**Kick-off: driverless floor scrubber**

We are starting a battery machine that sweeps, scrubs and dries hard indoor floors without a driver. Our customers are cleaning contractors who work in warehouses, stations and shopping centres, often at night and with staff who are not technicians. Expect 300 machines a year.

**Work.** It shall sweep 4,000 m² and scrub 2,500 m² an hour, counted without overlap. It carries 140 L of clean water, has room for all of it once dirty, and runs 4 hours on one charge and one fill. Floors have dips and humps of 10 mm. With a full load of clean water it climbs ramps of 5 degrees, not cleaning.

**Size.** In operation, in every position of its moving parts, it stays within 1,800 mm long, 1,300 mm wide and 1,500 mm high. It turns round in a 2 m aisle without shunting. Dry mass is at most 450 kg.

**Dock.** The dock exists and won't change. It charges at 36 V and up to 50 A through two contacts, 294 and 337 mm above the floor on the centreline. Its water couplings are 505 mm high, seen from the machine 97 mm (fill) and 45 mm (drain) left of centre. Sites without a dock must be able to fill and empty the machine by hand.

**People.** It works among the public, to IEC 63327. From full speed with a full load of clean water it stops within 0.6 m of detecting a person. With a flat battery it must be possible to push it away; wherever hands push, allow 400 N for each hand.

**Care.** It stands in water and detergent every day. The main scrubbing brushes are changed without tools.

Processes and suppliers are open.

# The design

**What the brief asks of the wheels**

I take 430 kg dry and 570 kg with clean water. A 5 degree ramp takes 570 × 9.81 × sin 5° = 487 N, and rolling at 2 % adds 112 N, so 599 N in all. Scrubbing 2,500 m² an hour over a 700 mm path needs 0.99 m/s. Making 140 L last 4 hours allows 0.58 L a minute.

**One wheel that drives and steers**

Two driven rear wheels with front casters would also turn on the spot. But every slip on a wet film would then change the heading, and loaded casters kick sideways when the machine backs out of the dock. I choose one driven and steered wheel in front and two free wheels 705 mm behind it. Steering to 93 degrees lets the machine pivot about its rear axle. The nose then sweeps a radius of about 1,080 mm and the squeegee 583 mm, so it turns in 1.66 m.

The price is that all drive and braking grip comes from one tyre. The 101 kg battery therefore sits far forward, where 605/705 of its weight, 87 kg, rests on that wheel.

The bought hub drive gives 90 N m rated and 130 N m peak on a 125 mm radius: 720 and 1,040 N against 599. At 510 degrees a second it runs at 1.11 m/s.

Turning the standing wheel takes about 0.8 × 3,300 N × 90/4 mm = 59 N m, with 3.3 kN assumed on it. The 200 W servo gives 100 N m through its gearbox and a 4:1 spur pair; at 90 degrees a second that is 157 W. The fork hangs under a crossed roller bearing. One milled 15 mm plate seats both bearing and servo, so it alone fixes the gears' 150 mm centre distance. Hard stops lie at 95 degrees.

Each rear wheel turns on two 6205 bearings on a C45 stub. With 2 kN at the tyre's middle, 37 mm from the 25 mm shoulder, the stub sees 48 MPa.

**Rollers instead of discs**

Two discs that cover 700 mm are each about 360 mm across and leave litter lying, so they need a separate sweeper. Two counter-rotating rollers, 130 × 700 mm, take 270 mm of length and throw litter into a tray. Side brushes of 330 mm bring in what lies outside and sweep 1,160 mm when spread.

Each roller has a 500 W motor and an 18:44 belt, which gives 750 rpm and 6 N m. I take 40 kg for the deck, wet and with litter, and springs add up to 17 kg. At a friction of 0.3 that is 559 N × 0.3 × 65 mm / 2 = 5.5 N m a roller, a thin margin. The torque must be measured on wet and dry floors, and the springs' push cut if it exceeds 6 N m.

The deck rises on parallel links, so its actuator lifts just the weight, 392 N of its 1,100 N. The actuator's pin runs in 30 mm slots. Driven 12 mm past the floor, it leaves the deck free to fall 12 mm and rise 18 mm.

**Drying in turns**

The squeegee's blades span 1,000 mm, 150 mm more than the rollers on each side. A sprung drawbar lets it trail 20 degrees either way. A 40 mm hose carries the water to the dirty tank.

With the squeegee raised and swung about 8 degrees to the right, its left guard wheel passes under the water filter. The filter therefore has a short bowl and hangs 170 mm below the floor plate, which leaves about 24 mm; at 193 mm only 1 mm would be left.

**Water above water**

Tanks side by side would move 140 kg about 400 mm sideways during a shift, and 73 kg from one rear wheel to the other. I stack them. The water then moves 203 mm forward as it gets dirty, which adds 40 kg to the drive wheel.

Both tanks are rotationally moulded HDPE, which makes large hollow shapes with grooves in one piece. The dirty one has an 8 mm wall. At the relief valve's 12 kPa its 710 × 720 mm top carries 6.1 kN, so three hollow columns prop it against the floor. Its water rests on a shelf with three 25 mm box ribs. Sharing 1,670 N equally over 798 mm, they see about 47 MPa.

**Steel, stainless and skins at 300 a year**

A tube frame would need a fixture for every joint. I use laser-cut S235 plates, 3 to 10 mm. Most locate each other by tabs before welding, and all are then powder coated. Deck and squeegee are stainless 304, because they live in detergent.

The large curved covers are vacuum-formed ABS, 4 mm, then trimmed and painted; they need draft and one-sided tools. Camera pods, nose panel and console have deep wells or thin walls, so they are injection moulded. Shafts are turned and the steering gears hobbed. The rear hubs are sand-cast aluminium with the tyre vulcanised on.

Motors, actuators, battery, bearings, pump, valves and sensors are bought.

**Seeing, stopping and wiring**

A roof lidar navigates. A planar safety lidar looks out through the gap above the bumper, and a switch edge runs round the bumper. Four cameras and eight sonar pairs fill in. Low down behind there are only sonars, so reversing is held to 0.2 m/s. That can still pin a child against a wall, so the tail needs a switch edge too, behind the squeegee.

Drivers and fuses stand on the front bulkhead, and the computer under a gasketed cover on the shelf. The drive's cable rises through the steering bearing into a loose loop under the battery, which shares its twist. The spray hose bows inboard as slack for the deck's stroke. Nose, bumper, rear panel and dome part from the harness at plugs.

**Building it and keeping it running**

The frame is welded and coated first. Steering, wheels, deck and squeegee arm go in mostly from below and the sides. The side covers go on next, then clean tank and battery come in from above. The shelf is built on a bench with electronics, vacuum motor and dirty tank, and lowered in. The other covers follow.

To change a roller, staff raise the deck, pull off the magnetic sill and undo two star knobs. The roller's top is then at 230 mm and passes 20 mm under the side frame. Its door reaches 263 mm and must be turned to follow. The battery slides out sideways. A capped filler under the lid, a drain hose at the tail and a drain cock under the clean tank serve sites without a dock.

**Check against the brief**

- **Area:** met, 4,600 m² swept against 4,000 and 2,800 m² scrubbed against 2,500 an hour.
- **Water:** room for the dirty water met, as the float switch stops suction at 150 L. The 143 L clean leave 3 L to spare, and lengths 1 % short would take 4, so the first moulded tank must be measured and its mould enlarged if need be.
- **Four hours:** not shown yet; a measured run must confirm this sum, which leaves out the squeegee's drag and the cells' ageing. At full brush pressure the rollers take 0.86 kW, the side brushes 0.16 kW and rolling 0.11 kW. With motors assumed at 75 % that draws 1.51 kW; vacuum and 12 V loads add 0.70 kW, so 4 hours take 8.8 kWh. A 200 Ah battery holds 7.2 kWh and would fall 1.6 kWh short. The bay is full, but twelve cells of 280 Ah, each about 72 × 174 × 207 mm, stand four by three in the same case. They hold 10.1 kWh, at 10 kg a kWh, and the dock's 50 A fill them in 5.6 hours. If the 1.3 kWh left over don't cover drag and ageing, the brush pressure must fall.
- **Uneven floor:** missed in part, the rest to be tested. Deck and squeegee follow a single dip or hump that runs across the full width. A dip under the deck with all three wheels on humps asks for 20 mm, and the deck falls only 12. Its slots must be longer and its springs softer, so that it can fall and rise by 20 mm. It must also lift 10 mm less, or the longer lugs would catch on humps. One rear wheel on a hump tilts the machine by 13 mm over the blades' length; neither deck nor squeegee can tilt back, so blades and bristles must give. The squeegee needs a pivot to tilt with its casters, but must hang level when raised. The side brushes rely on their bristles too.
- **Ramp:** force met, 720 N against 599 N; grip on a wet ramp is to be tested.
- **Size:** met, within 1.8 × 1.3 × 1.5 m. Length is about 1.6 m with the squeegee raised and swung, width 1,163 mm, height 1,350 mm with the lid shut.
- **Aisle:** met, 1.66 m of 2 m.
- **Mass:** 430 kg by estimate, to be weighed; that leaves 20 kg for the changes still to come.
- **Dock:** contacts and couplings sit at the given places. Whether it charges up to the 43.8 V that twelve iron phosphate cells need must be asked of the buyer.
- **Filling and emptying by hand:** met. The clean tank's cock is reached from behind, through the opening in the rear panel, and a hose for it comes with the machine. Without it, what is left in the tank would have to run out slowly at the filter's bowl.
- **Stopping in 0.6 m:** to be tested. With 0.1 s of reaction the brake must give 570 kg × 1.26 m/s² × 0.125 m = 90 N m, and that goes into the drive's order. If the one tyre slips at that force on a wet floor, the rear wheels need brakes too.
- **IEC 63327:** missed at the tail, for want of its switch edge; the rest is to be tested. The edge must reach behind the squeegee's casters at every swing and stay out of the rear sonars' view.
- **Pushing:** missed in part. The drive's brake has a hand release, but the steering's brake has none, so with a flat battery the machine rolls only the way its front wheel points. The servo needs a hand release too, and a crank to turn the wheel, both within reach from outside. Each handle's bar meets 400 N: 200 N a leg × 78 mm on an 18 mm bar is 27 MPa, and at most 87 MPa at the rear leg's M8 hole, against 225 MPa for S235 over 16 mm thick. The hoop under it and its screws are still to be worked out.
- **Roller change without tools:** met.
- **Daily water and detergent:** to be tested, above all on the powder-coated steel under the floor.

One weak spot remains. A full-speed crash that every sensor misses brings 353 J, for which the bumper's posts are not sized. They must be made to take it, or get a part that crushes ahead of them.

Not yet in the model that follows:

- **Before release:** tail edge, the deck's slots, springs and lift, squeegee pivot, steering release and crank, bumper posts.

design.py (build123d, millimetres) builds the pieces and their assembly, and ends with product, the parts list, where each made piece names the folder of its shop programs. Part 1 of 6:

FILE: design.py
"""Driverless floor scrubber: its body 1340 long, 1024 over the squeegee, 1350 high. The nose points to -x, the left side is -y."""
import math
from functools import cache

from build123d import *


SIDES = (-1, 1)  # left, right
FORE, AFT, UP, DOWN = (-1, 0, 0), (1, 0, 0), (0, 0, 1), (0, 0, -1)
CLEAR = {3: 3.4, 4: 4.5, 5: 5.5, 6: 6.6, 8: 9, 10: 11}  # ISO 273 clearance holes
PITCH = {3: 0.5, 4: 0.7, 5: 0.8, 6: 1, 8: 1.25, 10: 1.5}

# Body. A row is z, front x, back x, half width, length of the nose's curve, size of the back corner; the skin flows along its rows.
HALF, WALL, GAP, FILM, BOND, SQUEEZE, OVERLAY = 430, 4, 2, 0.1, 0.25, 0.5, 2
SEAM_Z, NOSE_SEAM_X, TAIL_X, TAIL_R, TAIL_Z = 666, -390, 664, 80, 180
DOME_ROWS = ((645, -659, 664, 431, 262, 70), (845, -618, 641, 420, 305, 82), (1016, -614, 652, 412, 310, 89), (1083, -455, 610, 440, 300, 110),
             (1164, -381, 455, 331, 263, 150), (1180, -190, 440, 175, 175, 85), (1190, 70, 355, 115, 70, 40))
NOSE_ROWS = ((120, -666, 664, 431, 265, 70), (410, -683, 664, 431, 265, 70), (700, -652, 664, 431, 265, 70))
NOSE_Z, NOSE_BEVEL, NOSE_DRAFT = 219, 10, 0.02
ROOF_Z, LID_Z, LID_X = DOME_ROWS[-1][0], 1125, 110
# A swoosh is a shallow sweep sunk into the flank: z, x where its front ramp starts and ends, the same of its back ramp, depth at front and back.
SWOOSH = ((110, -162, -130, -30, -6, -1, -1), (200, -164, -131, -25, 3, 4, 4), (300, -166, -130, -5, 40, 6, 6), (400, -160, -122, 34, 87, 6, 6),
          (520, -138, -90, 95, 153, 6, 6), (666, -94, -38, 188, 253, 6, 6), (700, -84, -26, 212, 278, 6, 6))
ARCH_SWOOSH = ((135, 104, 139, 189, 211, -1, -1), (220, 107, 142, 206, 233, 4, 4), (305, 130, 169, 252, 295, 6, 5), (400, 172, 214, 350, 405, 6, 3),
               (480, 228, 281, 470, 530, 5, -1), (570, 321, 390, 540, 600, 3, -3), (650, 450, 520, 600, 660, -2, -5))
DOME_SWOOSH = ((630, -116, -50, 166, 229), (820, -54, 34, 338, 404), (1010, 34, 148, 550, 620))
SWOOSH_DEPTH, SWOOSH_LEAN = 6, 0.056
DOOR_X, DOOR_Z, DOOR_R, NOTCH_X = 55, 404, 65, -313
SILL_X, SILL_Z, SILL_FOOT = 305, 307, 126
SLIT_X, SLIT_Z, SLIT_R = -367, 194, 28  # end of the slit that the planar lidar looks through
SKIRT_X, SKIRT_Z = (3, 218), (8, 138)
FLANK_OUTLINE = ((-36, SEAM_Z), (40, 836, 900), (128, 968, 600), (205, 1054, 400), (266, 1116, 8), (400, 1112, 200), (470, 1086, 150), (545, 1030, 40),
                 (470, 948, 500), (275, 780, 900), (186, SEAM_Z))
FLANK_BOLTS, FLANK_PLAY = ((-4, 688), (187, 688)), 0.3  # room between two formed sheets
FLANK_SCREWS = ((61, 828), (146, 957), (271, 791), (369, 892), (289, 1107), (423, 1094), (505, 1040))
FLANK_POD, FLANK_POD_SIZE = (345, 1005), (80, 86, 32)  # x, z; half length, half height, rise
NOSE_PANEL = ((-50, 1002, 14), (50, 1002, 14), (98, 915, 200), (116, 800, 88), (56, 738, 88), (-56, 738, 88), (-116, 800, 88), (-98, 915, 200))
HATCH = ((-66, 830, 24), (66, 830, 24), (66, 764, 40), (-66, 764, 40))
HATCH_SLIT_Z, NOSE_POD_Z, NOSE_POD_SIZE, NOSE_EYE_Z = 796, 912, (64, 58, 30), 968
CAMERA, CAMERA_HOLE, CAMERA_SCREWS = (54, 22, 12), 80, ((-18, 0), (18, 0))
THIN_WALL, NOSE_DIP = 2.5, 30
FLANK_FLARE, NOSE_FLARES = (0.55, 0.45, 0.45, 0), ((0.1, 0.08, 0.08, 0), (0.35, 0, 0.45, 0.62))  # slopes of a camera's well: sides, top, bottom; top from its floor
SLOT_SIZE, SLOT_R, SLOT_Z, SLOT_BACK = (264, 102), 42, 505, -598
LIP_W, LIP_T = 8, 2  # the lips round the nose's slot, the corner sonars and the ends of the lidar's slit are stuck on
LIGHT_Z, LIGHT_H, LIGHT_END = 606, 28, -505
CONTACT_SIZE, CONTACT_Z, CONTACT_X, CONTACT_SCREWS = (114, 22, 13), (294, 337), -667, (-18, 18)
BLOCK_DEPTH, BLOCK_FOOT, BLOCK_SCREWS, CONTACT_THREAD = 38, 281, ((-641, -42), (-641, 42)), 8.8
CONTACT_POST_D, CONTACT_POST_HOLE, CONTACT_COLLAR = 10, 10.2, (15, 4)  # brass posts carry the charging current through the block, and take the screws' clamp
CONTACT_PLAY = 0.2  # a post is this much longer than the block, so that it always seats on its bar
TERMINAL_X = CONTACT_X + BLOCK_DEPTH + CONTACT_PLAY + CONTACT_COLLAR[1]
DOCK_EYE_Z, DOCK_EYE_D = 403, 38
SONAR_PITCH, SONAR_D = 27, 18
NOSE_SONAR, CORNER_SONAR, FLANK_SONAR, REAR_SONAR = (194, 540), (-429, 535), (105, 698), (230, 260)
NOSE_SCREW, BUMPER_SCREW = (-419, 446), (-428, 145)
BUMPER_ROW, BUMPER_Z, BUMPER_EDGE_Z, BUMPER_DRAFT = (-671, 664, 430, 265, 70), (127, 178), 145, 0.025
BUMPER_OPENING = ((-380, -419), (-450, -419, 5), (-450, -375, 10), (-560, -330, 60), (-560, 330, 60), (-450, 375, 10), (-450, 419, 5), (-380, 419))
BUMPER_SPACER, BUMPER_ROOM, BUMPER_TOP_SCREWS = 25, 0.5, ((-565, -345), (-615, -170), (-615, 170), (-565, 345))  # the steel plate lies behind the safety edge, this far from the cover
BUMPER_PLATE_Z = BUMPER_Z[1] - WALL - BUMPER_SPACER
SCANNER_X, SCANNER_SCREWS, SCANNER_HOLE, SCANNER_SEAT = -612, ((0, -18), (0, 18)), 64, (50, BUMPER_SPACER, 2, 60)
LIDAR_X, TURRET_Z, LIDAR_D, HEIGHT, TURRET_HOLE, ROOF_HOLE = 239, 1277, 110, 1350, 118, 130  # the dome lifts off over the lidar
LIDAR_SCREWS = ((36, 0), (-18, 31), (-18, -31))
STOP_BUTTON, KEY_SWITCH = (333, -130), (350, 130)
LID_PULL_X, LID_PULL_D, HINGE_SCREWS, HINGE_OPEN = -140, 60, ((15, -35), (15, 35)), 110  # the open lid leans past centre
HANDLE_AT, HANDLE_TILT, HANDLE_SPAN, HANDLE_LEG, HANDLE_D, HANDLE_R = (482, 330, 1137), 21, 140, 98, 18, 28
SEAM_LAP, SEAM_T = 17, 3  # a strip is bonded behind the seam of dome and roof
LOUVRES, LOUVRE_D, BLANK_D = ((-200, 860), (200, 860)), 80, 32  # the vacuum motor's cooling air, and the way to the handles' screws
CONSOLE_AT, CONSOLE_TILT, CONSOLE_SIZE, SCREEN_SIZE = (462, 0, 1166), 19, (150, 280), (104, 172)
REAR_SCREWS = ((-300, 230), (300, 230), (-300, 620), (300, 620))
DOME_TAB_X, DOME_TAB_Y, DOME_TAB_Z = 652.4, 240, 690
PADS, COVER_MAGNETS = ((-350, 335), (-205, 335), (95, 335), (526, 335)), ((330, 635), (520, 625))  # a side cover is screwed from under the floor
LEDGE_Y, LEDGE_X, LEDGE_T = (60, 140), -625, 8  # the nose rests on the floor plate by two ledges
SILL_MAGNETS, DOOR_MAGNETS, THIN_MAGNETS = ((-365, 275), (-215, 185), (55, 275), (100, 275)), ((-350, 650), (-160, 650)), ((-15, 440), (25, 522), (110, 654))

# Frame
FLOOR_Z, FLOOR_T, FRAME_Y, FRAME_T, FRAME_TOP, PLATE_T = 350, 6, 413, 5, 697, 6
FLOOR_TOP, STANDOFF = FLOOR_Z + FLOOR_T, HALF - WALL - FRAME_Y - FRAME_T
BULKHEAD_X, BULKHEAD_T = (-395, -60), (5, 4)
RAIL_X, RAIL_W, RAIL_H = (-365, -85), 40, 50
SHELF_T, SHELF_SCREWS, RIB_X, RIB = 3, ((-380, 682), (-120, 682), (280, 682)), (-200, 130, 260), 25
SHELF_Z, RIB_L, SHELF_X = SEAM_Z - SHELF_T, 2 * FRAME_Y - 28, (-430, 560)
SHIM, SHIM_SIZE = 1.5, 25  # the shelf drops in with this much room a side, which slotted shims fill at its screws
SHELF_Y, DAM_X, DAM_H = FRAME_Y - SHIM, -296, 28
SHELF = ((SHELF_Y, 31), (SHELF_Y, 0), (-SHELF_Y, 0), (-SHELF_Y, 31))
TAB, TAB_H, TAB_PLAY = 20, 4, 0.3
AXLE_TABS, DECK_TABS, BRUSH_TABS, POST_TAB, STAY_TAB, STOP_TAB = (-70, 70), (-28, 28), (-480, -420), -537, -426, 28
SIDE_TABS, BULKHEAD_TABS, BRACKET_TABS = (-290, 0, 440), (-340, -160, 160, 340), (-108, -32)
# A hoop on the side frames carries the handles and the lidar's mast.
HOOP_X, HOOP_T, HOOP_TUBE, HOOP_TUBE_Z, HOOP_HALVES, HANDLE_BLOCK = 470, 6, 30, 975, (80, 80, 32, 32), (172, 30, 20)
HOOP_SCREWS, HOOP_Y = tuple((HOOP_X + 70 * k, SHELF_SCREWS[0][1]) for k in (-1, 0, 1)), HANDLE_AT[1] + HANDLE_BLOCK[1] / 2
HOOP = tuple(zip((SHELF_Y - SHELF_T - HOOP_T,) * 2 + (HOOP_Y,) * 2, (670, 712, 948, 1056)))
MAST_Y, MAST_W = 39, 56
BUMPER_POST_Y, STAY_Y, BOSS_D, NOSE_BOSS, BUMPER_BOSS, DOME_BOSS = 110, 406, 12, 7.3, 19.4, 5.3
CLINCH = {5: (6.4, 8.7, 2), 6: (8.7, 11, 4)}  # self-clinching nuts: hole, body, height
FLOOR_WAYS = ((-470, -245), (-470, 245), (-470, -360), (-470, 360), (-560, 60), (626, -110))
SHELF_WAYS, SEALED_WAY = ((-455, -208), (-455, 208), (-540, -285), (-510, -340), FLOOR_WAYS[5]), (-490, 330)
FLOOR_WAY_D, SHELF_WAY_D, BULKHEAD_WAY_D, RAIL_WAY_D, SEALED_WAY_D, TRACTION_Y = 36, 45, 32, 28, 20, -75
LUG_REACH, STRAP_Y = 27, 352

# Rear wheels
AXLE_X, WHEEL_D, WHEEL_W, WHEEL_Y, COVER_D, CAP_D = 380, 276, 80, 345, 234, 66
RIM_D, RIM_T, WEB_T, BOSS_OUTSIDE, HUB_DRAFT, TYRE_KEY = 235, 7, 8, 70, 0.035, (4, 30, 46)  # the tyre is vulcanised on, over a rib (height, from, to)
AXLE_Z, ARCH_R, PETALS, PETAL_TURN = WHEEL_D / 2, 158, 5, 20
PETAL, PETAL_DEPTH = ((126, -41), (126, 41), (52, 15, 16), (52, -15, 16)), 1.5
HANGER_Y, HANGER_T, AXLE_TUBE, STUB_PCD, STUB_FLANGE = 312, 10, 60, 90, 10
CAP_RING, CAP_GROOVE = (47, 3), (-11, -7)  # the O-ring that holds a cap in its hub
WHEEL_BEARING, WHEEL_BEARINGS_AT, WHEEL_PRESS = (25, 52, 15), (3, 41), 0.025  # 6205 with C3 play, in an N7 seat

# Steered drive wheel
STEER_X, DRIVE_D, DRIVE_W, DRIVE_CROWN, STEER_RANGE = -325, 250, 90, 22, 93
MODULE, GEAR_TEETH, PINION_TEETH, GEAR_W, BACKLASH = 3, 80, 20, 20, 0.15
SERVO_X, SERVO_SCREWS, SERVO_FLANGE = STEER_X - MODULE * (GEAR_TEETH + PINION_TEETH) / 2, 64, 10
SLEW_D, SLEW_BORE, SLEW_H, SLEW_PCD = 210, 90, 25, (187, 112)  # crossed roller ring RU148
# One milled plate seats the ring and the servo, and so fixes the gears' centres
SEAT_T, SEAT_DEPTH, SEAT_BORE, SEAT_FIT, SEAT_PCD, SERVO_PILOT, PILOT_FIT, SERVO_SIZE = 15, 3, 156, 0.15, 234, 50, 0.04, 80
SEAT_Z = FLOOR_Z - SEAT_T
SLEW_Z, GEAR_LAND = SEAT_Z + SEAT_DEPTH - SLEW_H, (140, 1)  # the gear bears on the inner ring alone, by a land (diameter, height)
GEAR_Z = SLEW_Z - GEAR_LAND[1] - GEAR_W
PINION_BORE, PINION_W, PINION_KEY, PINION_Z = 19, GEAR_W + 4, (6, 12.3), GEAR_Z - 2
FORK_T, DRIVE_HALF, FORK_SHIM, FORK_L, CROWN_D, DRIVE_PCD = 10, 75, 1, 140, 226, 66  # shims fill the room between legs and motor
FORK_Y, FORK_TABS, DRIVE_GLAND = DRIVE_HALF + FORK_SHIM, (-35, 35), (68, 66, 30)
HORN_REACH, HORN_Z, STEER_STOP = 122, (GEAR_Z - 39, GEAR_Z - 16), STEER_RANGE + 2  # the fork's horns meet two hard stops just beyond the controller's range
TUB_R, TUB_H, TUB_T, TUB_FLANGE, TUB_SCREWS = (129, 51), 52, 2.5, 2.9, ((-10, 148), (-135, 80), (-135, -80), (-10, -148))  # the guard of the steering gears

# Pivots: ISO 7379 shoulder screws 10 (M8) in flanged polymer bushes, each screwed through its plate and locked by a nut
PIN_D, BUSH_D, BUSH_FLANGE, PIN_SHORT, PIN_LONG, PIN_THREAD, NUT_H, PLAY, LINK_W = 10, 12, 1, 10, 30, 13, 6.8, 0.5, 24
LINK_OFF = PLAY + BUSH_FLANGE + PLATE_T / 2  # from a plate's face to the middle of its link
SMALL_ACTUATOR, DECK_ACTUATOR = (156, 40, 28, 14), (225, 120, 44, 20)  # closed length, stroke, case, rod
FLOAT_PIN, DECK_FLOAT, LIFT_FLOAT, FLOAT_PLAY = 120, 30, 22, 0.4  # deck and squeegee hang on long pins in slots, so that they follow the floor
LARGE_WASHER = (10.5, 30, 2.5)  # ISO 7093 M10
FLOAT_Y = (FLOAT_PIN - PLATE_T) / 2 - LARGE_WASHER[2] - PLAY  # the middle of a slotted plate
SPRING_D, SPRING_WIRE, POST_D, POST_NECK, POST_L, POST_REACH = 20, 2.5, 8, 5.5, 25, 21.5  # tension springs, and the grooved pins that they hook on

# Side brushes
BRUSH_X, BRUSH_Y, BRUSH_D, BRUSH_HUB_D, BRUSH_HUB_Z = -300, 405, 330, 84, (100, 118)
CARRIER_Y, GEARHEAD_Z, GEARHEAD_SCREWS = 300, (135, 175), ((-18, 146), (18, 146), (-18, 165), (18, 165))
BRUSH_PIN, BRUSH_PIN_Z, BRUSH_THREAD = (5, 40), BRUSH_HUB_Z[1] - 3, 11.5  # a cross pin drives the hub by its slot
BRUSH_LINK, BRUSH_DROOP, BRUSH_PIVOTS, BRUSH_RAM = 150, 40, ((-480, 255), (-480, 325)), (-397, 334)
BRUSH_PINS = tuple((x + BRUSH_LINK * math.cos(math.radians(BRUSH_DROOP)), z - BRUSH_LINK * math.sin(math.radians(BRUSH_DROOP))) for x, z in BRUSH_PIVOTS)
BRUSH_LIFT = 26  # the rest of the stroke spreads the bristles to a swept width of 1160 and takes up their wear
BRUSH_RAM_PIN = (BRUSH_RAM[0], BRUSH_RAM[1] - SMALL_ACTUATOR[0] - BRUSH_LIFT)

# Scrub deck, raised
DECK_X, DECK_LIFT, ROLLER_D, ROLLER_L, ROLLER_OFF, DECK_Y, DECK_T = 10, 100, 130, 700, 70, 354, 6
ROLLER_Z, HOOD_T, HOOD_TOP, DECK_FOOT, ROLLER_PLAY = DECK_LIFT + ROLLER_D / 2, 2, 240, 116, 2  # a roller floats by this much on each spindle
HOOD = ((-135, 135), (-135, 205), (-102, HOOD_TOP), (150, HOOD_TOP), (222, 180))
TRAY = ((163, 168), (163, 124), (217, 124), (217, 174))
TRAY_T, TRAY_KNOB, SPRAY_X, SPRAY, JETS = 1.5, (196, 188), -48, 15, (-300, -200, -100, 0, 100, 200, 300)
SPRAY_INLET, SPRAY_HOSE_Z, SPRAY_BOW = -150, 328, 100  # the spray hose bows inboard, as slack for the deck's whole stroke
BELT_PITCH, PULLEY_TEETH, BELT_CENTRES, BELT_W = 5, (18, 44), 146, 15  # HTD 450-5M-15
MOTOR_Z, MOTOR_PCD, BELT_TAKE_UP = ROLLER_Z + math.sqrt(BELT_CENTRES ** 2 - ROLLER_OFF ** 2), 60, 6
BELT_SLOPE = math.degrees(math.acos(ROLLER_OFF / BELT_CENTRES))
GUARD_R, GUARD_H, GUARD_T, GUARD_SCREWS, DOOR_KNOBS = 44, 40, 2, ((20, 55), (BELT_CENTRES, -55)), ((10, 84), (62, 58))
# A cartridge is a spindle on two bearings in a flanged housing: bearing; body, length, flange and bolt circle of the housing; diameter and length of the spindle's head.
ROLLER_CARTRIDGE, KINGPIN_CARTRIDGE = ((15, 32, 9), 40, 34, 64, 52, (30, 16)), ((25, 47, 12), 56, 47, 84, 70, (40, 16))  # 6002, 6005
SPINDLE_BEARING, HOUSING_D, HOUSING_L, _, HOUSING_PCD, SPINDLE_HEAD = ROLLER_CARTRIDGE
KINGPIN_BEARING, KINGPIN_HOUSING_D, KINGPIN_HOUSING_L, YOKE_L, KINGPIN_PCD, KINGPIN_HEAD = KINGPIN_CARTRIDGE
FLANGE_T, SPINDLE_PRESS, PULLEY_SEAT, PULLEY_Z, DRIVE_PIN, KEY = 6, 0.012, 24, 10, (6, 40), (16, 5, 3)
SPINDLE_SEATS, KINGPIN_SEATS = ((FLANGE_T - length, FLANGE_T - bearing[2]) for bearing, _, length, *_ in (ROLLER_CARTRIDGE, KINGPIN_CARTRIDGE))
DRIVE_PIN_Z, KEY_Z = FLANGE_T - HOUSING_L - 1 - SPINDLE_HEAD[1] / 2, FLANGE_T + PULLEY_SEAT / 2
TOWER_Y, DECK_LINK, DECK_PINS, DECK_RAM_PIN = 194, 200, ((-162, 200), (-162, 290)), (HOOD[0][0] - LUG_REACH, FLOOR_TOP + LUG_REACH - DECK_ACTUATOR[0])
DECK_RISE = math.degrees(math.asin(DECK_LIFT / 2 / DECK_LINK))
DECK_PIVOTS = tuple((x - DECK_LINK * math.cos(math.radians(DECK_RISE)), z - DECK_LIFT / 2) for x, z in DECK_PINS)
DECK_RAM = (DECK_RAM_PIN[0], DECK_RAM_PIN[1] + DECK_ACTUATOR[0])
PRESSURE_POST_Z, PRESSURE_Y = 224, FLOAT_Y + PLATE_T / 2 - POST_REACH
PRESSURE_ENDS = ((DECK_RAM[0], PRESSURE_Y, PRESSURE_POST_Z), (DECK_RAM[0], PRESSURE_Y, DECK_RAM_PIN[1]))  # up to 15 past the floor, the actuator adds 3 to 17 kg to the deck's weight
PRESSURE_L = math.dist(*PRESSURE_ENDS) + (POST_NECK + PIN_D) / 2 + SPRING_WIRE

# Squeegee. A blade's arc is its centre x and the radius of its back against the beam.
SQUEEGEE_W, FRONT_ARC, REAR_ARC, BLADE_Y = 1024, (-120, 829), (28, 728), 500
BEAM_Z, BEAM_T, BEAM_FOOT, BLADE_T, STRIP_T, BAND_T, BLADE_SCREWS, BLADE_SCREW_Z = 58, 8, 22, 4, 5, 1.5, (-420, -220, 0, 220, 420), 41
BEAM_TOP, GUARD_WHEEL_D, GUARD_WHEEL_X = BEAM_Z + BEAM_T, 90, 575
DRAWBAR_TOP = BEAM_TOP + BEAM_T
LAYER_Z = {"strip": (BEAM_FOOT, BEAM_Z), "blade": (0, BEAM_Z - 0.5), "band": (BEAM_FOOT + 4, BEAM_Z - 2)}
NOTCHES, NOTCH_SIZE = (-400, -300, -180, -60, 60, 180, 300, 400), (6, 12)
GUARD_WHEEL_Y = (SQUEEGEE_W - GUARD_WHEEL_D) / 2
CASTER_Y, CASTER_KNOB_X, CASTER_X, CASTER_TRAIL, CASTER_D, CASTER_THREAD = 305, 670, 772, 22, 42, (58, 86)
FLAT_KNOB_H = 12  # the raised squeegee's knobs swing through under the filter's bowl
STUB_X, STUB_D, STUB_H, BEAM_KNOB = 732, 40, 46, (724, 110)
LIFT_PIVOT, LEVER_Z, KINGPIN_X, SWING, DRAWBAR_HALF = (262, 154), FLOOR_Z - LUG_REACH, 286, 20, 62
SWING_RAMP = 16  # the swing stops lean in by this much above the drawbar, and keep the rising beam off the tyres
YOKE_Z, LUG_Y = BEAM_TOP + KINGPIN_HEAD[1] + 1 + KINGPIN_HOUSING_L - FLANGE_T - PLATE_T, FLOAT_Y - LINK_OFF - PLATE_T
LIFT_SLACK = 10  # at work the actuator draws in by this much more, and the squeegee rides on its casters
LIFT_RAM = (LIFT_PIVOT[0] + SMALL_ACTUATOR[0] + LIFT_SLACK, LEVER_Z)
SPRING_Z = DRAWBAR_TOP - POST_REACH
SPRING_ENDS = ((KINGPIN_X - 8, FLOAT_Y - PLATE_T / 2 + POST_REACH, SPRING_Z), (KINGPIN_X + 104, 48, SPRING_Z))
SPRING_HOOK = (POST_NECK + SPRING_WIRE) / 2  # how far a hook reaches past its post
SPRING_L = math.dist(*SPRING_ENDS) + 2 * SPRING_HOOK

# Tanks: x from, x to, half width, z from, z to, edge radius, wall
CLEAN_TANK, DIRTY_TANK = (-54, 600, 404, FLOOR_TOP, 654, 24, 5), (-285, 425, 360, SEAM_Z, 1052, 45, 8)  # 143 and 173 litres
NECK_D, NECK_TOP, TANK_PARTING = 344, 1118, 1000
COLUMNS, COLUMN_D, COLUMN_DRAFT = ((30, -235), (30, 235), (235, 0)), 62, 0.02  # hollow columns prop the dirty tank's top against its floor; the filler runs down the first
SIDE_GROOVES, END_GROOVES, GROOVE_DEPTH, TOP_GROOVE_DEPTH = (-105, 70, 245), (-130, 0, 130), 20, 14
FLOOR_BEADS, BEAD_X, BEAD_R, BEAD_DEPTH = (-110, 110), (-215, 290), 40, 18  # they end short of the walls, so that all water finds the sump
SUMP_AT, SUMP_SIZE, SUMP_Z, SUMP_ROOM, DRAIN_Z = (350, -230), (100, 90), 592, 10, 630  # the sump hangs through the shelf into a trough of the clean tank
CLEAN_FEET, DIRTY_FEET = ((270, -270), (270, 270), (555, -110), (540, 270)), ((-150, -250), (-150, 0), (-150, 250), (200, -250), (200, 250))
TANK_HATCH, TANK_HATCH_D, TANK_KNOB_PCD, TANK_KNOBS, TANK_COVER_T, TANK_GASKET_T, TANK_GASKET_SQUEEZE = (-58, 0), 240, 290, 4, 8, 6, 2
# The float switch stops the vacuum at FULL_Z (150 litres) and the ball shuts it off 30 higher; the inlet's bore begins 30 above that. The relief valve opens at 12 kPa.
FULL_Z, SUCTION_Z, VACUUM_PORT, DIRTY_FLOAT, RELIEF_AT, CAGE_DEPTH, CAGE_OUTLET = 1005, 1085, (-90, 235), (-185, 235), (165, 130), 80, (60, 26)
OUTLET, FILLER_D, FILLER_TOP, DIP_D, DOCK_SPIGOT_Z = (530, -290), 60, 1105, 25, 1076
WATER_HOSE, DOCK_HOSE, VENT_HOSE, WIDE_HOSE = (10, 14), (19, 25), (12, 16), (STUB_D, 46)  # bore, which every spigot on that hose has outside, and outside
LEVEL_SENSOR, VENT, PORT_D, CAGE_D, SEAL_WALL, SEAL_FLANGE = (470, -335), (520, -110), 20, 64, 3, 2
VACUUM_AT, VACUUM_PCD, VACUUM_TURN, EXHAUST_Z, EXHAUST_REACH, HOSE_X, SILENCER_Y = (525, 235), 176, -50, 130, 124, 628, 140
DRAIN_X, DRAIN_DROP, DRAIN_CLIP, CLIP_REACH, CLIP_SCREWS = 692, 60, (78, 1010), 34, ((-32, 0), (32, 0))
COUPLINGS, COUPLING_X, COUPLING_ELBOW, COUPLING_TURNS = (-97, -45), -581, (26, 40), (0, 45)  # the dock fills by the first and pumps out by the second
FILTER_AT, PUMP_AT, VALVE_AT = (597, -382), (490, -170), (300, -150)
COCK_AT, COCK_WAY_D = (545, 60), 60  # the clean tank's drain cock goes down through the floor with its tank

# Electrics
BATTERY_X, BATTERY_SIZE, STRAP_T, STRAP_W, STRAP_ROOM, STRAP_PAD_Y = -225, (320, 660, 225), 1.5, 30, 2.4, 250  # pads of 3 are squeezed under the straps
STRAP = ((STRAP_Y + 14, 0), (BATTERY_SIZE[1] / 2, 0), (BATTERY_SIZE[1] / 2, BATTERY_SIZE[2] + STRAP_ROOM))
STRAP += tuple((-y, z) for y, z in STRAP[::-1])
BATTERY_Z = FLOOR_TOP + RAIL_H
DRIVERS, SMALL_DRIVERS, CONTACTOR, FUSE = ((-150, 440), (150, 440), (-310, 440), (310, 440)), ((-310, 605), (310, 605)), (-150, 605), (150, 605)
BULKHEAD_WAYS, BULKHEAD_EARS = ((TRACTION_Y, FLOOR_TOP + RAIL_H / 2), (385, 520), (385, 562)), 58
FUSE_BLOCKS, BLOCK_EARS, BRANCH_FUSE, PRECHARGE, BRANCH_EARS = ((-230, 545), (230, 545)), 66, (85, 545), (-85, 545), 36
BATTERY_SOCKET, BATTERY_PLUG = (-170, 541), (70, 80, 36)  # behind the right door: x and z of its mouth; length, height, depth
BOX_X, BOX_SIZE, BOX_T, BOX_RIM, BOX_GASKET = -440, (230, 470, 80), 2, 20, (3, 2)  # the gasket: free, and squeezed
BOX_SCREWS, BOX_Z = ((-125, -150), (-125, 150), (125, -150), (125, 150), (0, -245), (0, 245)), SEAM_Z + BOX_GASKET[1]
FAN_AT, FAN_SIZE, FAN_PCD, FAN_HOLE = (-520, -14), (60, 25), 50 * math.sqrt(2), 56
COMPUTER_AT, BOARD_AT, CONVERTER_AT, RELAY_AT = (-470, 85), (-490, -115), (-385, -95), (-362, 85)
BOARD_SIZE, BOARD_HOLES, SPACER_H = (90, 130), ((-39, -59), (39, -59), (-39, 59), (39, 59)), 10
BOARD_INLET, BOARD_OUTLETS, BOARD_PLUG = (-36, 0), tuple((36, 45 - 18 * k) for k in range(6)), (-14, 57)
COMPUTER_EARS, CONVERTER_EARS, RELAY_EARS, PUMP_EARS, VALVE_EARS, FILTER_EARS = 74, 62, 52, 46, 30, ((-42, 0), (30, 30))
BOX_WAYS, BOX_FLANGE = ((30, -190), (30, 190), (30, 0)), 1.7  # flange and sides are drawn thinner than the top
SOCKET_D, SOCKET_HOLE, SOCKET_BACK, SOCKET_THREAD, PLUG_END, PANEL_NUT = 32, 32.5, 10, (14, 26), 60, (40, 6)  # sealed round connectors M32
NOSE_SOCKET, FLOOR_SOCKETS = (-70, 410), ((-545, 170), (628, -175))


# Drawing aids

def place(point, way=UP, across=None):
    """A place whose z axis points along way."""
    return Location(Plane(origin=point, x_dir=across, z_dir=way))


def sideways(x, y, z, side):
    """A place y out from the middle on that side, with z pointing outward."""
    return place((x, side * y, z), (0, side, 0), AFT)


def polar(pcd, count, start=0, about=(0, 0)):
    turns = [math.radians(start + 360 * k / count) for k in range(count)]
    return [(about[0] + pcd / 2 * math.cos(a), about[1] + pcd / 2 * math.sin(a)) for a in turns]


def turned(points, angle, about=(0, 0)):
    c, s = math.cos(math.radians(angle)), math.sin(math.radians(angle))
    return [(about[0] + x * c - y * s, about[1] + x * s + y * c) for x, y in points]


def both(half):
    """An outline that is symmetric about y = 0, from its +y half."""
    return (*half, *((p[0], -p[1], *p[2:]) for p in half[::-1]))


def contour(*corners):
    """A face through corners (x, y) or (x, y, radius)."""
    points, ends, edges = [Vector(c[0], c[1]) for c in corners], [], []
    for k, (corner, p) in enumerate(zip(corners, points)):
        back, on = (points[k - 1] - p).normalized(), (points[(k + 1) % len(points)] - p).normalized()
        r, half = corner[2] if len(corner) > 2 else 0, math.radians(back.get_angle(on)) / 2
        reach = r / math.tan(half)
        ends.append((p + back * reach, p + (back + on).normalized() * (r / math.sin(half) - r) if r else None, p + on * reach))
    for (start, middle, end), following in zip(ends, ends[1:] + ends[:1]):
        if middle is not None:
            edges.append(Edge.make_three_point_arc(start, middle, end))
        if (following[0] - end).length > 1e-6:
            edges.append(Edge.make_line(end, following[0]))
    face = Face(Wire(edges))
    return face if face.normal_at().Z > 0 else -face


def hull(*circles):
    """The face within a band that runs anticlockwise round circles (x, y, radius)."""
    turns = [math.atan2(b[1] - a[1], b[0] - a[0]) - math.acos((a[2] - b[2]) / math.dist(a[:2], b[:2])) for a, b in zip(circles, circles[1:] + circles[:1])]
    arcs = [[Vector(x + r * math.cos(turn), y + r * math.sin(turn)) for turn in (start, start + (end - start) % math.tau / 2, end)]
            for (x, y, r), start, end in zip(circles, turns[-1:] + turns, turns)]
    return Face(Wire([edge for arc, following in zip(arcs, arcs[1:] + arcs[:1]) for edge in (Edge.make_three_point_arc(*arc), Edge.make_line(arc[2], following[0]))]))


def folded(line, t, r):
    """The section of a sheet of thickness t that lies to the right of line, bent to inside radius r at its corners."""
    points, near, far = [Vector(*p) for p in line], [], []
    ways = [(b - a).normalized() for a, b in zip(points, points[1:])]
    for p, a, b in zip(points, ways[:1] + ways, ways + ways[-1:]):
        q, turn = p + (a + b).cross(Vector(UP)) * (t / (1 + a.dot(b))), a.cross(b).Z
        near.append((p.X, p.Y, 0 if abs(turn) < 1e-9 else r + t * (turn < 0)))
        far.append((q.X, q.Y, 0 if abs(turn) < 1e-9 else r + t * (turn > 0)))
    return contour(*near, *far[::-1])


def holes(d, points):
    """Round holes in the sketch at hand."""
    with Locations(*points):
        Circle(d / 2, mode=Mode.SUBTRACT)


def slots(d, length, angle, points):
    """Slots in the sketch at hand, with that length between the centres of their ends."""
    with Locations(*points):
        SlotCenterToCenter(length, d, rotation=angle, mode=Mode.SUBTRACT)


def windows(*boxes, r=20):
    """Rounded windows (x from, x to, y from, y to) in the sketch at hand."""
    for x0, x1, y0, y1 in boxes:
        with Locations(((x0 + x1) / 2, (y0 + y1) / 2)):
            RectangleRounded(x1 - x0, y1 - y0, r, mode=Mode.SUBTRACT)


def tabs(points, angle=0):
    """Tabs on the sketch at hand, at points of its edge."""
    with Locations(*points):
        Rectangle(TAB, 2 * TAB_H, rotation=angle)


def tab_slots(t, points, angle=0):
    """Slots in the sketch at hand, for the tabs of a plate of thickness t."""
    with Locations(*points):
        Rectangle(TAB + TAB_PLAY, t + TAB_PLAY, rotation=angle, mode=Mode.SUBTRACT)


def bores(d, depth, places, above=0):
    """Holes in the part at hand, down each place's z axis."""
    add([Solid.make_cylinder(d / 2, depth + above, Plane(p * Pos(0, 0, -depth))) for p in places], mode=Mode.SUBTRACT)


def tapped(d, depth, places, spare=3):
    """Blind tapped holes in the part at hand: the thread, and its drill some spare pitches deeper."""
    core, end = (d - PITCH[d]) / 2, depth + spare * PITCH[d]
    hole = Solid.revolve(Plane.XZ * contour((0, 0), (d / 2, 0), (d / 2, -depth), (core, -depth), (core, -end), (0, -end - 0.6 * core)), 360, Axis.Z)
    add([p * hole for p in places], mode=Mode.SUBTRACT)


def drum(d, z0, z1, at=(0, 0), mode=Mode.ADD):
    add(Solid.make_cylinder(d / 2, z1 - z0, Plane((*at, z0))), mode=mode)


def brick(x0, x1, y0, y1, z0, z1):
    return Solid.make_box(x1 - x0, y1 - y0, z1 - z0, Plane((x0, y0, z0)))


def prism(face, plane, start, end):
    return Solid.extrude(plane.offset(start) * face, plane.z_dir * (end - start))


def oblong(w, h, r, at=(0, 0)):
    return contour(*((at[0] + i * w / 2, at[1] + j * h / 2, r) for i, j in ((-1, -1), (1, -1), (1, 1), (-1, 1))))


def spin(*profile):
    """Revolves a profile of (radius, z) about z, in the part at hand."""
    revolve(Plane.XZ * contour(*profile), Axis.Z)


def flank(face, side, start=250, end=480):
    """An outline in x and z, drawn through that side of the body."""
    return prism(face, Plane.XZ, -side * start, -side * end)


# The skin

def plan(front, back, half, nose, corner):
    """Points round a level section, on a cubic B-spline."""
    poles = [(front - 0.01 * nose, 0), (front + 0.02 * nose, 0.37 * half), (front + 0.14 * nose, 0.73 * half), (front + 0.4 * nose, 0.94 * half),
             (front + 0.7 * nose, half), (front + nose, half), ((front + nose + back) / 2 - corner, half), (back - 2 * corner, half), (back - corner, half),
             (back - 0.2 * corner, half - 0.2 * corner), (back, half - corner), (back, (half - corner) / 2), (back, 0)]
    poles, points = [Vector(x, y) for x, y in poles[::-1] + [(x, -y) for x, y in poles[1:-1]]], []
    for k in range(len(poles)):
        a, b, c, d = (poles[(k + i) % len(poles)] for i in (-1, 0, 1, 2))
        points += [(a + b * 4 + c) / 6, (a + b * 23 + c * 23 + d) / 48]
    return points


def loop(points):
    return Edge.make_spline(points, periodic=True, parameters=list(range(len(points) + 1)))


def headings(points):
    return [(points[k - 2] - points[k - 1] * 8 + points[(k + 1) % len(points)] * 8 - points[(k + 2) % len(points)]).normalized() for k in range(len(points))]


def level(points, grow, z):
    """A level section, grown all round and set at height z."""
    return Wire([loop([Vector(p.X, p.Y, z) + way.cross(Vector(UP)) * grow for p, way in zip(points, headings(points))])])


def ring(rows, t):
    """The section at t, from 0 at the first row to 1 at the last, with the rows as poles of a Bezier curve."""
    n = len(rows) - 1
    z, *sizes = (sum(math.comb(n, i) * t ** i * (1 - t) ** (n - i) * row[k] for i, row in enumerate(rows)) for k in range(6))
    return [p + Vector(0, 0, z) for p in plan(*sizes)]


@cache
def skin(rows, grow, count):
    """The solid under the skin, grown square to its surface, and flat below and above."""
    wires = []
    for k in range(count):
        here, above = ring(rows, k / (count - 1)), ring(rows, k / (count - 1) + 1e-4)
        points = [p + way.cross(q - p).normalized() * grow for p, q, way in zip(here, above, headings(here))]
        if k in (0, count - 1):
            points = [Vector(p.X, p.Y, here[0].Z + grow * (1 if k else 0.2)) for p in points]
        wires.append(Wire([loop(points)]))
    return Solid.make_loft(wires)


def swoosh(rows, side, grow):
    """What a swoosh takes out of that side."""
    wires = []
    for z, a, b, c, d, deep_front, deep_back in rows:
        front, back = HALF + grow - deep_front, HALF + grow - deep_back
        corners = ((b - 2 * (b - a), front + 2 * SWOOSH_DEPTH), (b, front), (c, back), (c + 2 * (d - c), back + 2 * SWOOSH_DEPTH), (c, back + 40), (b, front + 40))
        wires.append(Wire.make_polygon([(x, side * y, z) for x, y in corners]))
    return Solid.make_loft(wires)


@cache
def dome_body(grow=0):
    rows = [(*row, *[SWOOSH_DEPTH + SWOOSH_LEAN * (row[0] - SEAM_Z)] * 2) for row in DOME_SWOOSH]
    return skin(DOME_ROWS, grow, 17).cut(*(swoosh(rows, side, grow) for side in SIDES)).solid()


@cache
def nose_body(grow=0):
    """The lower nose, with the bevel along its foot and draft on its cheeks."""
    knee = NOSE_Z + NOSE_BEVEL
    points = ring(NOSE_ROWS, (knee - NOSE_ROWS[0][0]) / (NOSE_ROWS[-1][0] - NOSE_ROWS[0][0]))
    bevel = Solid.make_loft([level(points, rise + grow * math.sqrt(2), knee + rise) for rise in (-30, 500)], ruled=True)
    cheeks = contour(*both([(x, HALF + grow + NOSE_DRAFT * (x - NOSE_SEAM_X)) for x in (-750, -300)]))
    body = (skin(NOSE_ROWS, grow, 5) & prism(cheeks, Plane.XY, 100, 720) & bevel).solid()
    return body.fillet(10 + grow, body.edges().filter_by(lambda edge: edge.bounding_box().size.Z < 6).filter_by_position(Axis.Z, NOSE_Z, knee + 6)).solid()


@cache
def side_body(side, grow=0):
    """The lower flank with its two swooshes and its round tail corner."""
    outline = contour((-450, 0), (TAIL_X + grow, 0), (TAIL_X + grow, side * (HALF + grow), TAIL_R + grow), (-450, side * (HALF + grow)))
    return prism(outline, Plane.XY, 112, SEAM_Z + 20).cut(swoosh(SWOOSH, side, grow), swoosh(ARCH_SWOOSH, side, grow)).solid()


@cache
def bumper_body(grow=0):
    body = Solid.make_loft([level(plan(*BUMPER_ROW), grow - BUMPER_DRAFT * (z - BUMPER_EDGE_Z), z) for z in (BUMPER_Z[0] - 20, BUMPER_Z[1] + grow)], ruled=True)
    return body.fillet(11 + grow, [body.edges().sort_by(Axis.Z)[-1]])


def shell(body, region, outer=0, inner=-WALL):
    """The part of a body's wall that lies in a region."""
    return (body(outer) & region).solid().cut(body(inner))


def spot(body, start, way, lift=0, across=None):
    """The place where a line meets a body, with z square to the surface."""
    point, normal = min(body.find_intersection_points(Axis(start, way)), key=lambda hit: (hit[0] - Vector(start)).length)
    normal = -normal if normal.dot(Vector(way)) > 0 else normal
    across = Vector(across or (AFT if abs(normal.X) < 0.7 else (0, 1, 0)))
    return place(point + normal * lift, normal, across - normal * across.dot(normal))


@cache
def on_flank(x, z, side, lift=FILM + OVERLAY):
    return spot(dome_body(), (x, side * 600, z), (0, -side, 0), lift)


@cache
def on_brow(z, lift=FILM + OVERLAY):
    return spot(dome_body(), (-800, 0.01, z), AFT, lift, (0, 1, 0))


@cache
def on_roof(x, y):
    return spot(dome_body(), (x, y + 0.01, 1400), DOWN)


@cache
def on_nose(y, z):
    return spot(nose_body(), (-800, y + 0.01, z), AFT)


@cache
def on_cheek(x, z, side):
    return spot(nose_body(), (x, side * 600, z), (0, -side, 0))


@cache
def on_tail(y, z):
    return spot(dome_body(), (800, y, z), FORE)


@cache
def blister(at, size, grow=0):
    """A bulge that swells out of the dome at a place."""
    half_x, half_y, rise = size[0] + 1.3 * grow, size[1] + 1.3 * grow, size[2] + grow
    plane, rim = Plane(at), [(half_x * x, half_y * y) for x, y in polar(2, 12)]
    sags = [plane.to_local_coords(spot(dome_body(), plane.from_local_coords((x, y, 60)), -plane.z_dir).position).Z for x, y in rim]
    rings = [[(1.14 * x, 1.14 * y, min(sags) - 18) for x, y in rim]]
    for share, high in ((1.07, -0.2), (0.99, 0.05), (0.91, 0.17), (0.79, 0.38), (0.66, 0.65), (0.5, 0.86), (0.3, 0.97)):
        rings.append([(share * x, share * y, sag * share ** 2 + high * rise) for (x, y), sag in zip(rim, sags)])
    rings.append([(0.1 * x, 0.1 * y, rise) for x, y in rim])
    return Solid.make_loft([Wire([loop([plane.from_local_coords(p) for p in points])]) for points in rings])


def camera_well(at, flare, grow=0):
    """A camera's pocket, with draft, and its field of view."""
    wires = []
    for z in (-CAMERA[2] - grow, 0, 50):
        room = grow + 0.2 + 0.025 * (z + CAMERA[2])
        wide, top, bottom = (room + max(z, 0) * slope for slope in flare[:3])
        top += (z + CAMERA[2]) * flare[3]
        wires.append((Plane(at).offset(z) * oblong(CAMERA[0] + 2 * wide, CAMERA[1] + top + bottom, 2.2 + grow, (0, (bottom - top) / 2))).outer_wire())
    return Solid.make_loft(wires, ruled=True)


def camera_holes(cameras):
    floors = [at * place((0, 0, -CAMERA[2] - THIN_WALL), DOWN, AFT) for at in cameras]
    return [(CLEAR[3], [at * Pos(x, y, 0) for at in floors for x, y in CAMERA_SCREWS]), (10, floors)]


def flank_camera(side):
    """Looks forward, outward and a little down, standing on its end."""
    way, upright = Vector(-0.55, side * 0.83, -0.05).normalized(), Vector(-0.3, -side * 0.2, 0.93)
    return place((on_flank(*FLANK_POD, side) * Pos(-6, 0, 13)).position, way, upright - way * upright.dot(way))


def nose_cameras():
    """One looks ahead, one down at the floor."""
    dip = math.radians(NOSE_DIP)
    return [place(on_brow(NOSE_EYE_Z).position + Vector(12, 0, 2), FORE, (0, 1, 0)),
            place((on_brow(NOSE_POD_Z - 8) * Pos(0, 0, 12)).position, (-math.cos(dip), 0, -math.sin(dip)), (0, 1, 0))]


def nose_wells(grow=0):
    return [camera_well(at, flare, grow) for at, flare in zip(nose_cameras(), NOSE_FLARES)]


def flank_place(side):
    """Leans y = 0 into the floor of the dome's swoosh."""
    return Pos(0, side * (HALF - SWOOSH_DEPTH), SEAM_Z) * Rot(side * math.degrees(math.atan(SWOOSH_LEAN)), 0, 0) * Pos(0, 0, -SEAM_Z)


def sonar_places():
    return [*(on_nose(side * NOSE_SONAR[0], NOSE_SONAR[1]) for side in SIDES), *(on_cheek(*CORNER_SONAR, side) * Rot(0, 0, 90) for side in SIDES),
            *(on_flank(*FLANK_SONAR, side) for side in SIDES), *(place((TAIL_X, side * REAR_SONAR[0], REAR_SONAR[1]), AFT, (0, 1, 0)) for side in SIDES)]


def sonar_holes(places):
    return [p * Pos(k * SONAR_PITCH / 2, 0, 0) for p in places for k in SIDES]


def handle_place(side):
    return Pos(HANDLE_AT[0], side * HANDLE_AT[1], HANDLE_AT[2]) * Rot(0, HANDLE_TILT, 0)


def handle_feet(side):
    return [handle_place(side) * Pos(k * HANDLE_SPAN / 2, 0, -HANDLE_LEG) for k in SIDES]


def handle_screw():
    """At the back of a handle's block, as the handle sees it."""
    return place((HANDLE_BLOCK[0] / 2, 0, HANDLE_BLOCK[2] / 2 - HANDLE_LEG), AFT)


@cache
def handle_blank(side):
    """Where a key comes through the dome to that screw."""
    at = handle_place(side) * handle_screw()
    return spot(dome_body(), (at * Pos(0, 0, 200)).position, -Plane(at).z_dir)


def console_place():
    return Pos(CONSOLE_AT) * Rot(0, CONSOLE_TILT, 0)


# Covers: vacuum-formed ABS, trimmed and painted. Camera pods, nose panel and hatch, and console are injection moulded.

def clip_holes():
    return [on_tail(*DRAIN_CLIP) * Pos(x, y, 0) for x, y in CLIP_SCREWS]


def leg_holes(*legs):
    """The handles pass through the covers without touching them."""
    return HANDLE_D + 3, 56, [handle_feet(side)[k] * Pos(0, 0, HANDLE_LEG - 24) for side in SIDES for k in legs]


def dome_holes():
    """Diameter, depth and places of the holes in the dome."""
    return [(CLEAR[5], 10, [*(on_flank(x, z, side) for side in SIDES for x, z in FLANK_BOLTS), *(on_tail(side * DOME_TAB_Y, DOME_TAB_Z) for side in SIDES)]),
            (CLEAR[4], 10, [*(on_flank(x, z, side) for side in SIDES for x, z in FLANK_SCREWS), *clip_holes()]),
            (SONAR_D, 10, sonar_holes(sonar_places()[4:6])),
            (CAMERA_HOLE, 16, [*(on_flank(*FLANK_POD, side) for side in SIDES), on_brow(NOSE_EYE_Z - 2), on_brow(NOSE_POD_Z - 18)]),
            (50, 10, [on_brow(HATCH_SLIT_Z)]),
            (LOUVRE_D, 12, [on_tail(y, z) for y, z in LOUVRES]), (BLANK_D, 10, [handle_blank(side) for side in SIDES]), leg_holes(0, 1)]


def make_dome():
    with BuildPart() as p:
        add(shell(dome_body, brick(-700, 700, -450, 450, SEAM_Z + FILM, LID_Z)))
        for d, depth, places in dome_holes():
            bores(d, depth, places, 4)
    return p.part


def hinge_holes(way):
    return [Pos(LID_X + way * x, y, ROOF_Z) for x, y in HINGE_SCREWS]


def roof_holes():
    return [(22.5, 10, [on_roof(*STOP_BUTTON), on_roof(*KEY_SWITCH)]), (30, 10, [on_roof(CONSOLE_AT[0] - 30, 0)]), (CLEAR[4], 10, hinge_holes(1))]


def make_roof():
    """Bonded on the dome, because the two are too long to be trimmed as one"""
    with BuildPart() as p:
        add(shell(dome_body, brick(LID_X + 1.5, 700, -450, 450, LID_Z + 2 * FILM, ROOF_Z + 10)))
        for d, depth, places in ((ROOF_HOLE, 10, [Pos(LIDAR_X, 0, ROOF_Z)]), *roof_holes()):
            bores(d, depth, places, 2)
    return p.part

def make_seam_strip():
    with BuildPart() as p:
        add(shell(dome_body, brick(LID_X + 1.5, 700, -450, 450, LID_Z - SEAM_LAP, LID_Z + SEAM_LAP), -WALL - FILM, -WALL - FILM - SEAM_T))
        bores(*leg_holes(0))
    return p.part


def make_lid():
    with BuildPart() as p:
        add(shell(dome_body, brick(-700, LID_X - 1.5, -450, 450, LID_Z + GAP, ROOF_Z + 10)))
        bores(LID_PULL_D, 10, [on_roof(LID_PULL_X, 0)], 2)
        bores(CLEAR[4], 10, hinge_holes(-1), 2)
    return p.part


def make_lid_seal():
    with BuildPart() as p:
        land = (shell(dome_body, brick(-700, LID_X - 1.5, -450, 450, LID_Z - 5, LID_Z), -1.2, -WALL + 0.2)).faces().sort_by(Axis.Z)[-1]
        extrude(land, GAP + SQUEEZE, dir=UP)
    return p.part


def turret_body(grow=0):
    top = TURRET_Z - ROOF_Z + min(grow, -FILM)
    with BuildPart() as p:
        spin((0, -16 + 0.7 * grow), (136 + 0.9 * grow, -16 + 0.7 * grow), (89 + 0.9 * grow, 8 + 0.7 * grow, 34 - grow), (70 + 0.8 * grow, top, 6 + grow), (0, top))
    return p.part


def make_turret():
    with BuildPart() as p:
        add(turret_body())
        add(turret_body(-3), mode=Mode.SUBTRACT)
        split(bisect_by=Plane.XY.offset(FILM))
        bores(TURRET_HOLE, 6, [Pos(0, 0, TURRET_Z - ROOF_Z)])
    return p.part


def flank_panel_holes(side):
    openings = [(CLEAR[5], [on_flank(x, z, side) for x, z in FLANK_BOLTS]), (CLEAR[4], [on_flank(x, z, side) for x, z in FLANK_SCREWS]),
                (SONAR_D, sonar_holes([on_flank(*FLANK_SONAR, side)])), (CAMERA_HOLE, [on_flank(*FLANK_POD, side)])]
    return [(d, [flank_place(side).inverse() * at for at in places]) for d, places in openings]


def flank_body(side, grow):
    """The dome under a flank panel, as that panel sees it."""
    inward = brick(-120, 640, *sorted((side * grow, -side * 200)), SEAM_Z - 60, 1180)
    return (skin(DOME_ROWS, grow, 17).moved(flank_place(side).inverse()) & inward).solid()


@cache
def left_flank_panel():
    """It lies on the dome instead of in a recess, which would not leave the tool"""
    with BuildPart() as p:
        add(shell(lambda grow: flank_body(-1, grow), flank(contour(*FLANK_OUTLINE), -1, -150, 20), FILM + OVERLAY, FLANK_PLAY))
        for d, places in flank_panel_holes(-1):
            bores(d, 12, places, 3)
    return p.part


def pod_bodies():
    """For the left pod, as its camera sees them: the panel under it, its outside and inside, and the inside and outside of its well."""
    at, camera = on_flank(*FLANK_POD, -1), flank_camera(-1)
    return [*(body.moved(camera.inverse()) for body in (dome_body(2 * FILM + OVERLAY), blister(at, FLANK_POD_SIZE), blister(at, FLANK_POD_SIZE, -THIN_WALL))),
            *(camera_well(Location(), FLANK_FLARE, grow) for grow in (0, THIN_WALL))]


@cache
def left_flank_pod():
    panel, outside, inside, well, well_wall = pod_bodies()
    with BuildPart() as p:
        add(outside)
        add(panel.fuse(inside).cut(well_wall), mode=Mode.SUBTRACT)
        add(well, mode=Mode.SUBTRACT)
        for d, places in camera_holes([Location()]):
            bores(d, THIN_WALL, places)
    return p.part


def on_side(part, side):
    """A left piece, or its mirror image for the right."""
    with BuildPart() as p:
        add(part if side < 0 else part.mirror(Plane.XZ))
    return p.part


def make_flank_panel(side):
    return on_side(left_flank_panel(), side)


def make_flank_pod(side):
    return on_side(left_flank_pod(), side)


def brow(face):
    return prism(face, Plane.YZ, -700, -480)


def nose_panel_bodies():
    """What lies behind the nose panel's face, and what lies behind its back."""
    pod, patch = on_brow(NOSE_POD_Z), brow(oblong(320, 360, 0, (0, 870)))
    face = (dome_body(FILM + OVERLAY) & brow(contour(*NOSE_PANEL) - contour(*HATCH))).solid().fuse(blister(pod, NOSE_POD_SIZE)).cut(*nose_wells())
    back = (dome_body(FILM) & patch).solid().fuse(blister(pod, NOSE_POD_SIZE, -THIN_WALL)).cut(*nose_wells(THIN_WALL))
    return face, back


def make_nose_panel():
    face, back = nose_panel_bodies()
    with BuildPart() as p:
        add(face)
        add(back, mode=Mode.SUBTRACT)
        for d, places in camera_holes(nose_cameras()):
            bores(d, THIN_WALL, places)
    return p.part


def hatch_outline():
    return Face(contour(*HATCH).outer_wire().offset_2d(-1))


def hatch_slit():
    return oblong(104, 4, 1.8, (0, HATCH_SLIT_Z))


def make_nose_hatch():
    with BuildPart() as p:
        add(shell(dome_body, brow(hatch_outline()), FILM + OVERLAY, FILM))
        add(brow(hatch_slit()), mode=Mode.SUBTRACT)
    return p.part


def handle_tap():
    return handle_screw() * Pos(0, 0, (HANDLE_SPAN + HANDLE_D - HANDLE_BLOCK[0]) / 2)


def make_handle():
    with BuildPart() as p:
        with BuildLine(Plane.XZ) as path:
            FilletPolyline((-HANDLE_SPAN / 2, -HANDLE_LEG), (-HANDLE_SPAN / 2, 0), (HANDLE_SPAN / 2, 0), (HANDLE_SPAN / 2, -HANDLE_LEG), radius=HANDLE_R)
        with BuildSketch(Plane((-HANDLE_SPAN / 2, 0, -HANDLE_LEG))):
            Circle(HANDLE_D / 2)
        sweep(path=path.line)
        bores(8, HANDLE_D + 2, [handle_tap()], 1)
    return p.part


def console_body(grow=0):
    with BuildPart() as p:
        with BuildSketch(Plane.XY.offset(grow)):
            RectangleRounded(CONSOLE_SIZE[0] + 2 * grow, CONSOLE_SIZE[1] + 2 * grow, 30 + grow)
        extrude(amount=-70, taper=-2)
        fillet(p.edges().group_by(Axis.Z)[-1], 8 + grow)
    return p.part


def console_window():
    return prism(oblong(SCREEN_SIZE[0] - 10, SCREEN_SIZE[1] - 10, 3), Plane.XY, -THIN_WALL, 1)


def make_console():
    """Carries the touch screen on the rear slope."""
    with BuildPart() as p:
        add(console_body())
        add([console_body(-THIN_WALL), console_window()], mode=Mode.SUBTRACT)
        add(dome_body(FILM).moved(console_place().inverse()), mode=Mode.SUBTRACT)
    return p.part


def nose_windows():
    """The slot, the window of the charging block, and the finger notch under the dome."""
    return [oblong(*SLOT_SIZE, SLOT_R, (0, SLOT_Z)), oblong(CONTACT_SIZE[0] + 6, FLOOR_Z - BLOCK_FOOT + 4, 4, (0, (FLOOR_Z + BLOCK_FOOT) / 2)),
            contour((-56, SEAM_Z + 12), (-44, SEAM_Z - 16, 5), (44, SEAM_Z - 16, 5), (56, SEAM_Z + 12))]


def nose_holes():
    return [(SONAR_D, sonar_holes(sonar_places()[:4])), (DOCK_EYE_D, [on_nose(0, DOCK_EYE_Z)]), (8, [on_nose(-100, LIGHT_Z)]),
            (CLEAR[5], [sideways(NOSE_SCREW[0], HALF, NOSE_SCREW[1], side) for side in SIDES])]


def make_nose():
    with BuildPart() as p:
        add(shell(nose_body, brick(-700, NOSE_SEAM_X - GAP / 2, -450, 450, NOSE_Z, SEAM_Z - 1)))
        add([brow(face) for face in nose_windows()], mode=Mode.SUBTRACT)
        for d, places in nose_holes():
            bores(d, 8, places, 2)
    return p.part


def slot_body(grow=0):
    (w, h), depth = SLOT_SIZE, 90
    with BuildPart() as p:
        with BuildSketch(Plane.YZ.offset(SLOT_BACK - depth)):
            add(oblong(w + 2 * grow, h + 2 * grow, SLOT_R + grow, (0, SLOT_Z)))
        extrude(amount=depth + grow, taper=5)
        fillet(p.faces().sort_by(Axis.X)[-1].edges(), 10 + grow)
    return p.part


def slot_sensor_place():
    return place((SLOT_BACK - 28, 0, SLOT_Z + SLOT_SIZE[1] / 2 - 9), DOWN)


def slot_holes():
    return [(16, 16, [slot_sensor_place()]), (SOCKET_D, 6, [place((SLOT_BACK + 4, y, SLOT_Z), AFT) for y in COUPLINGS])]
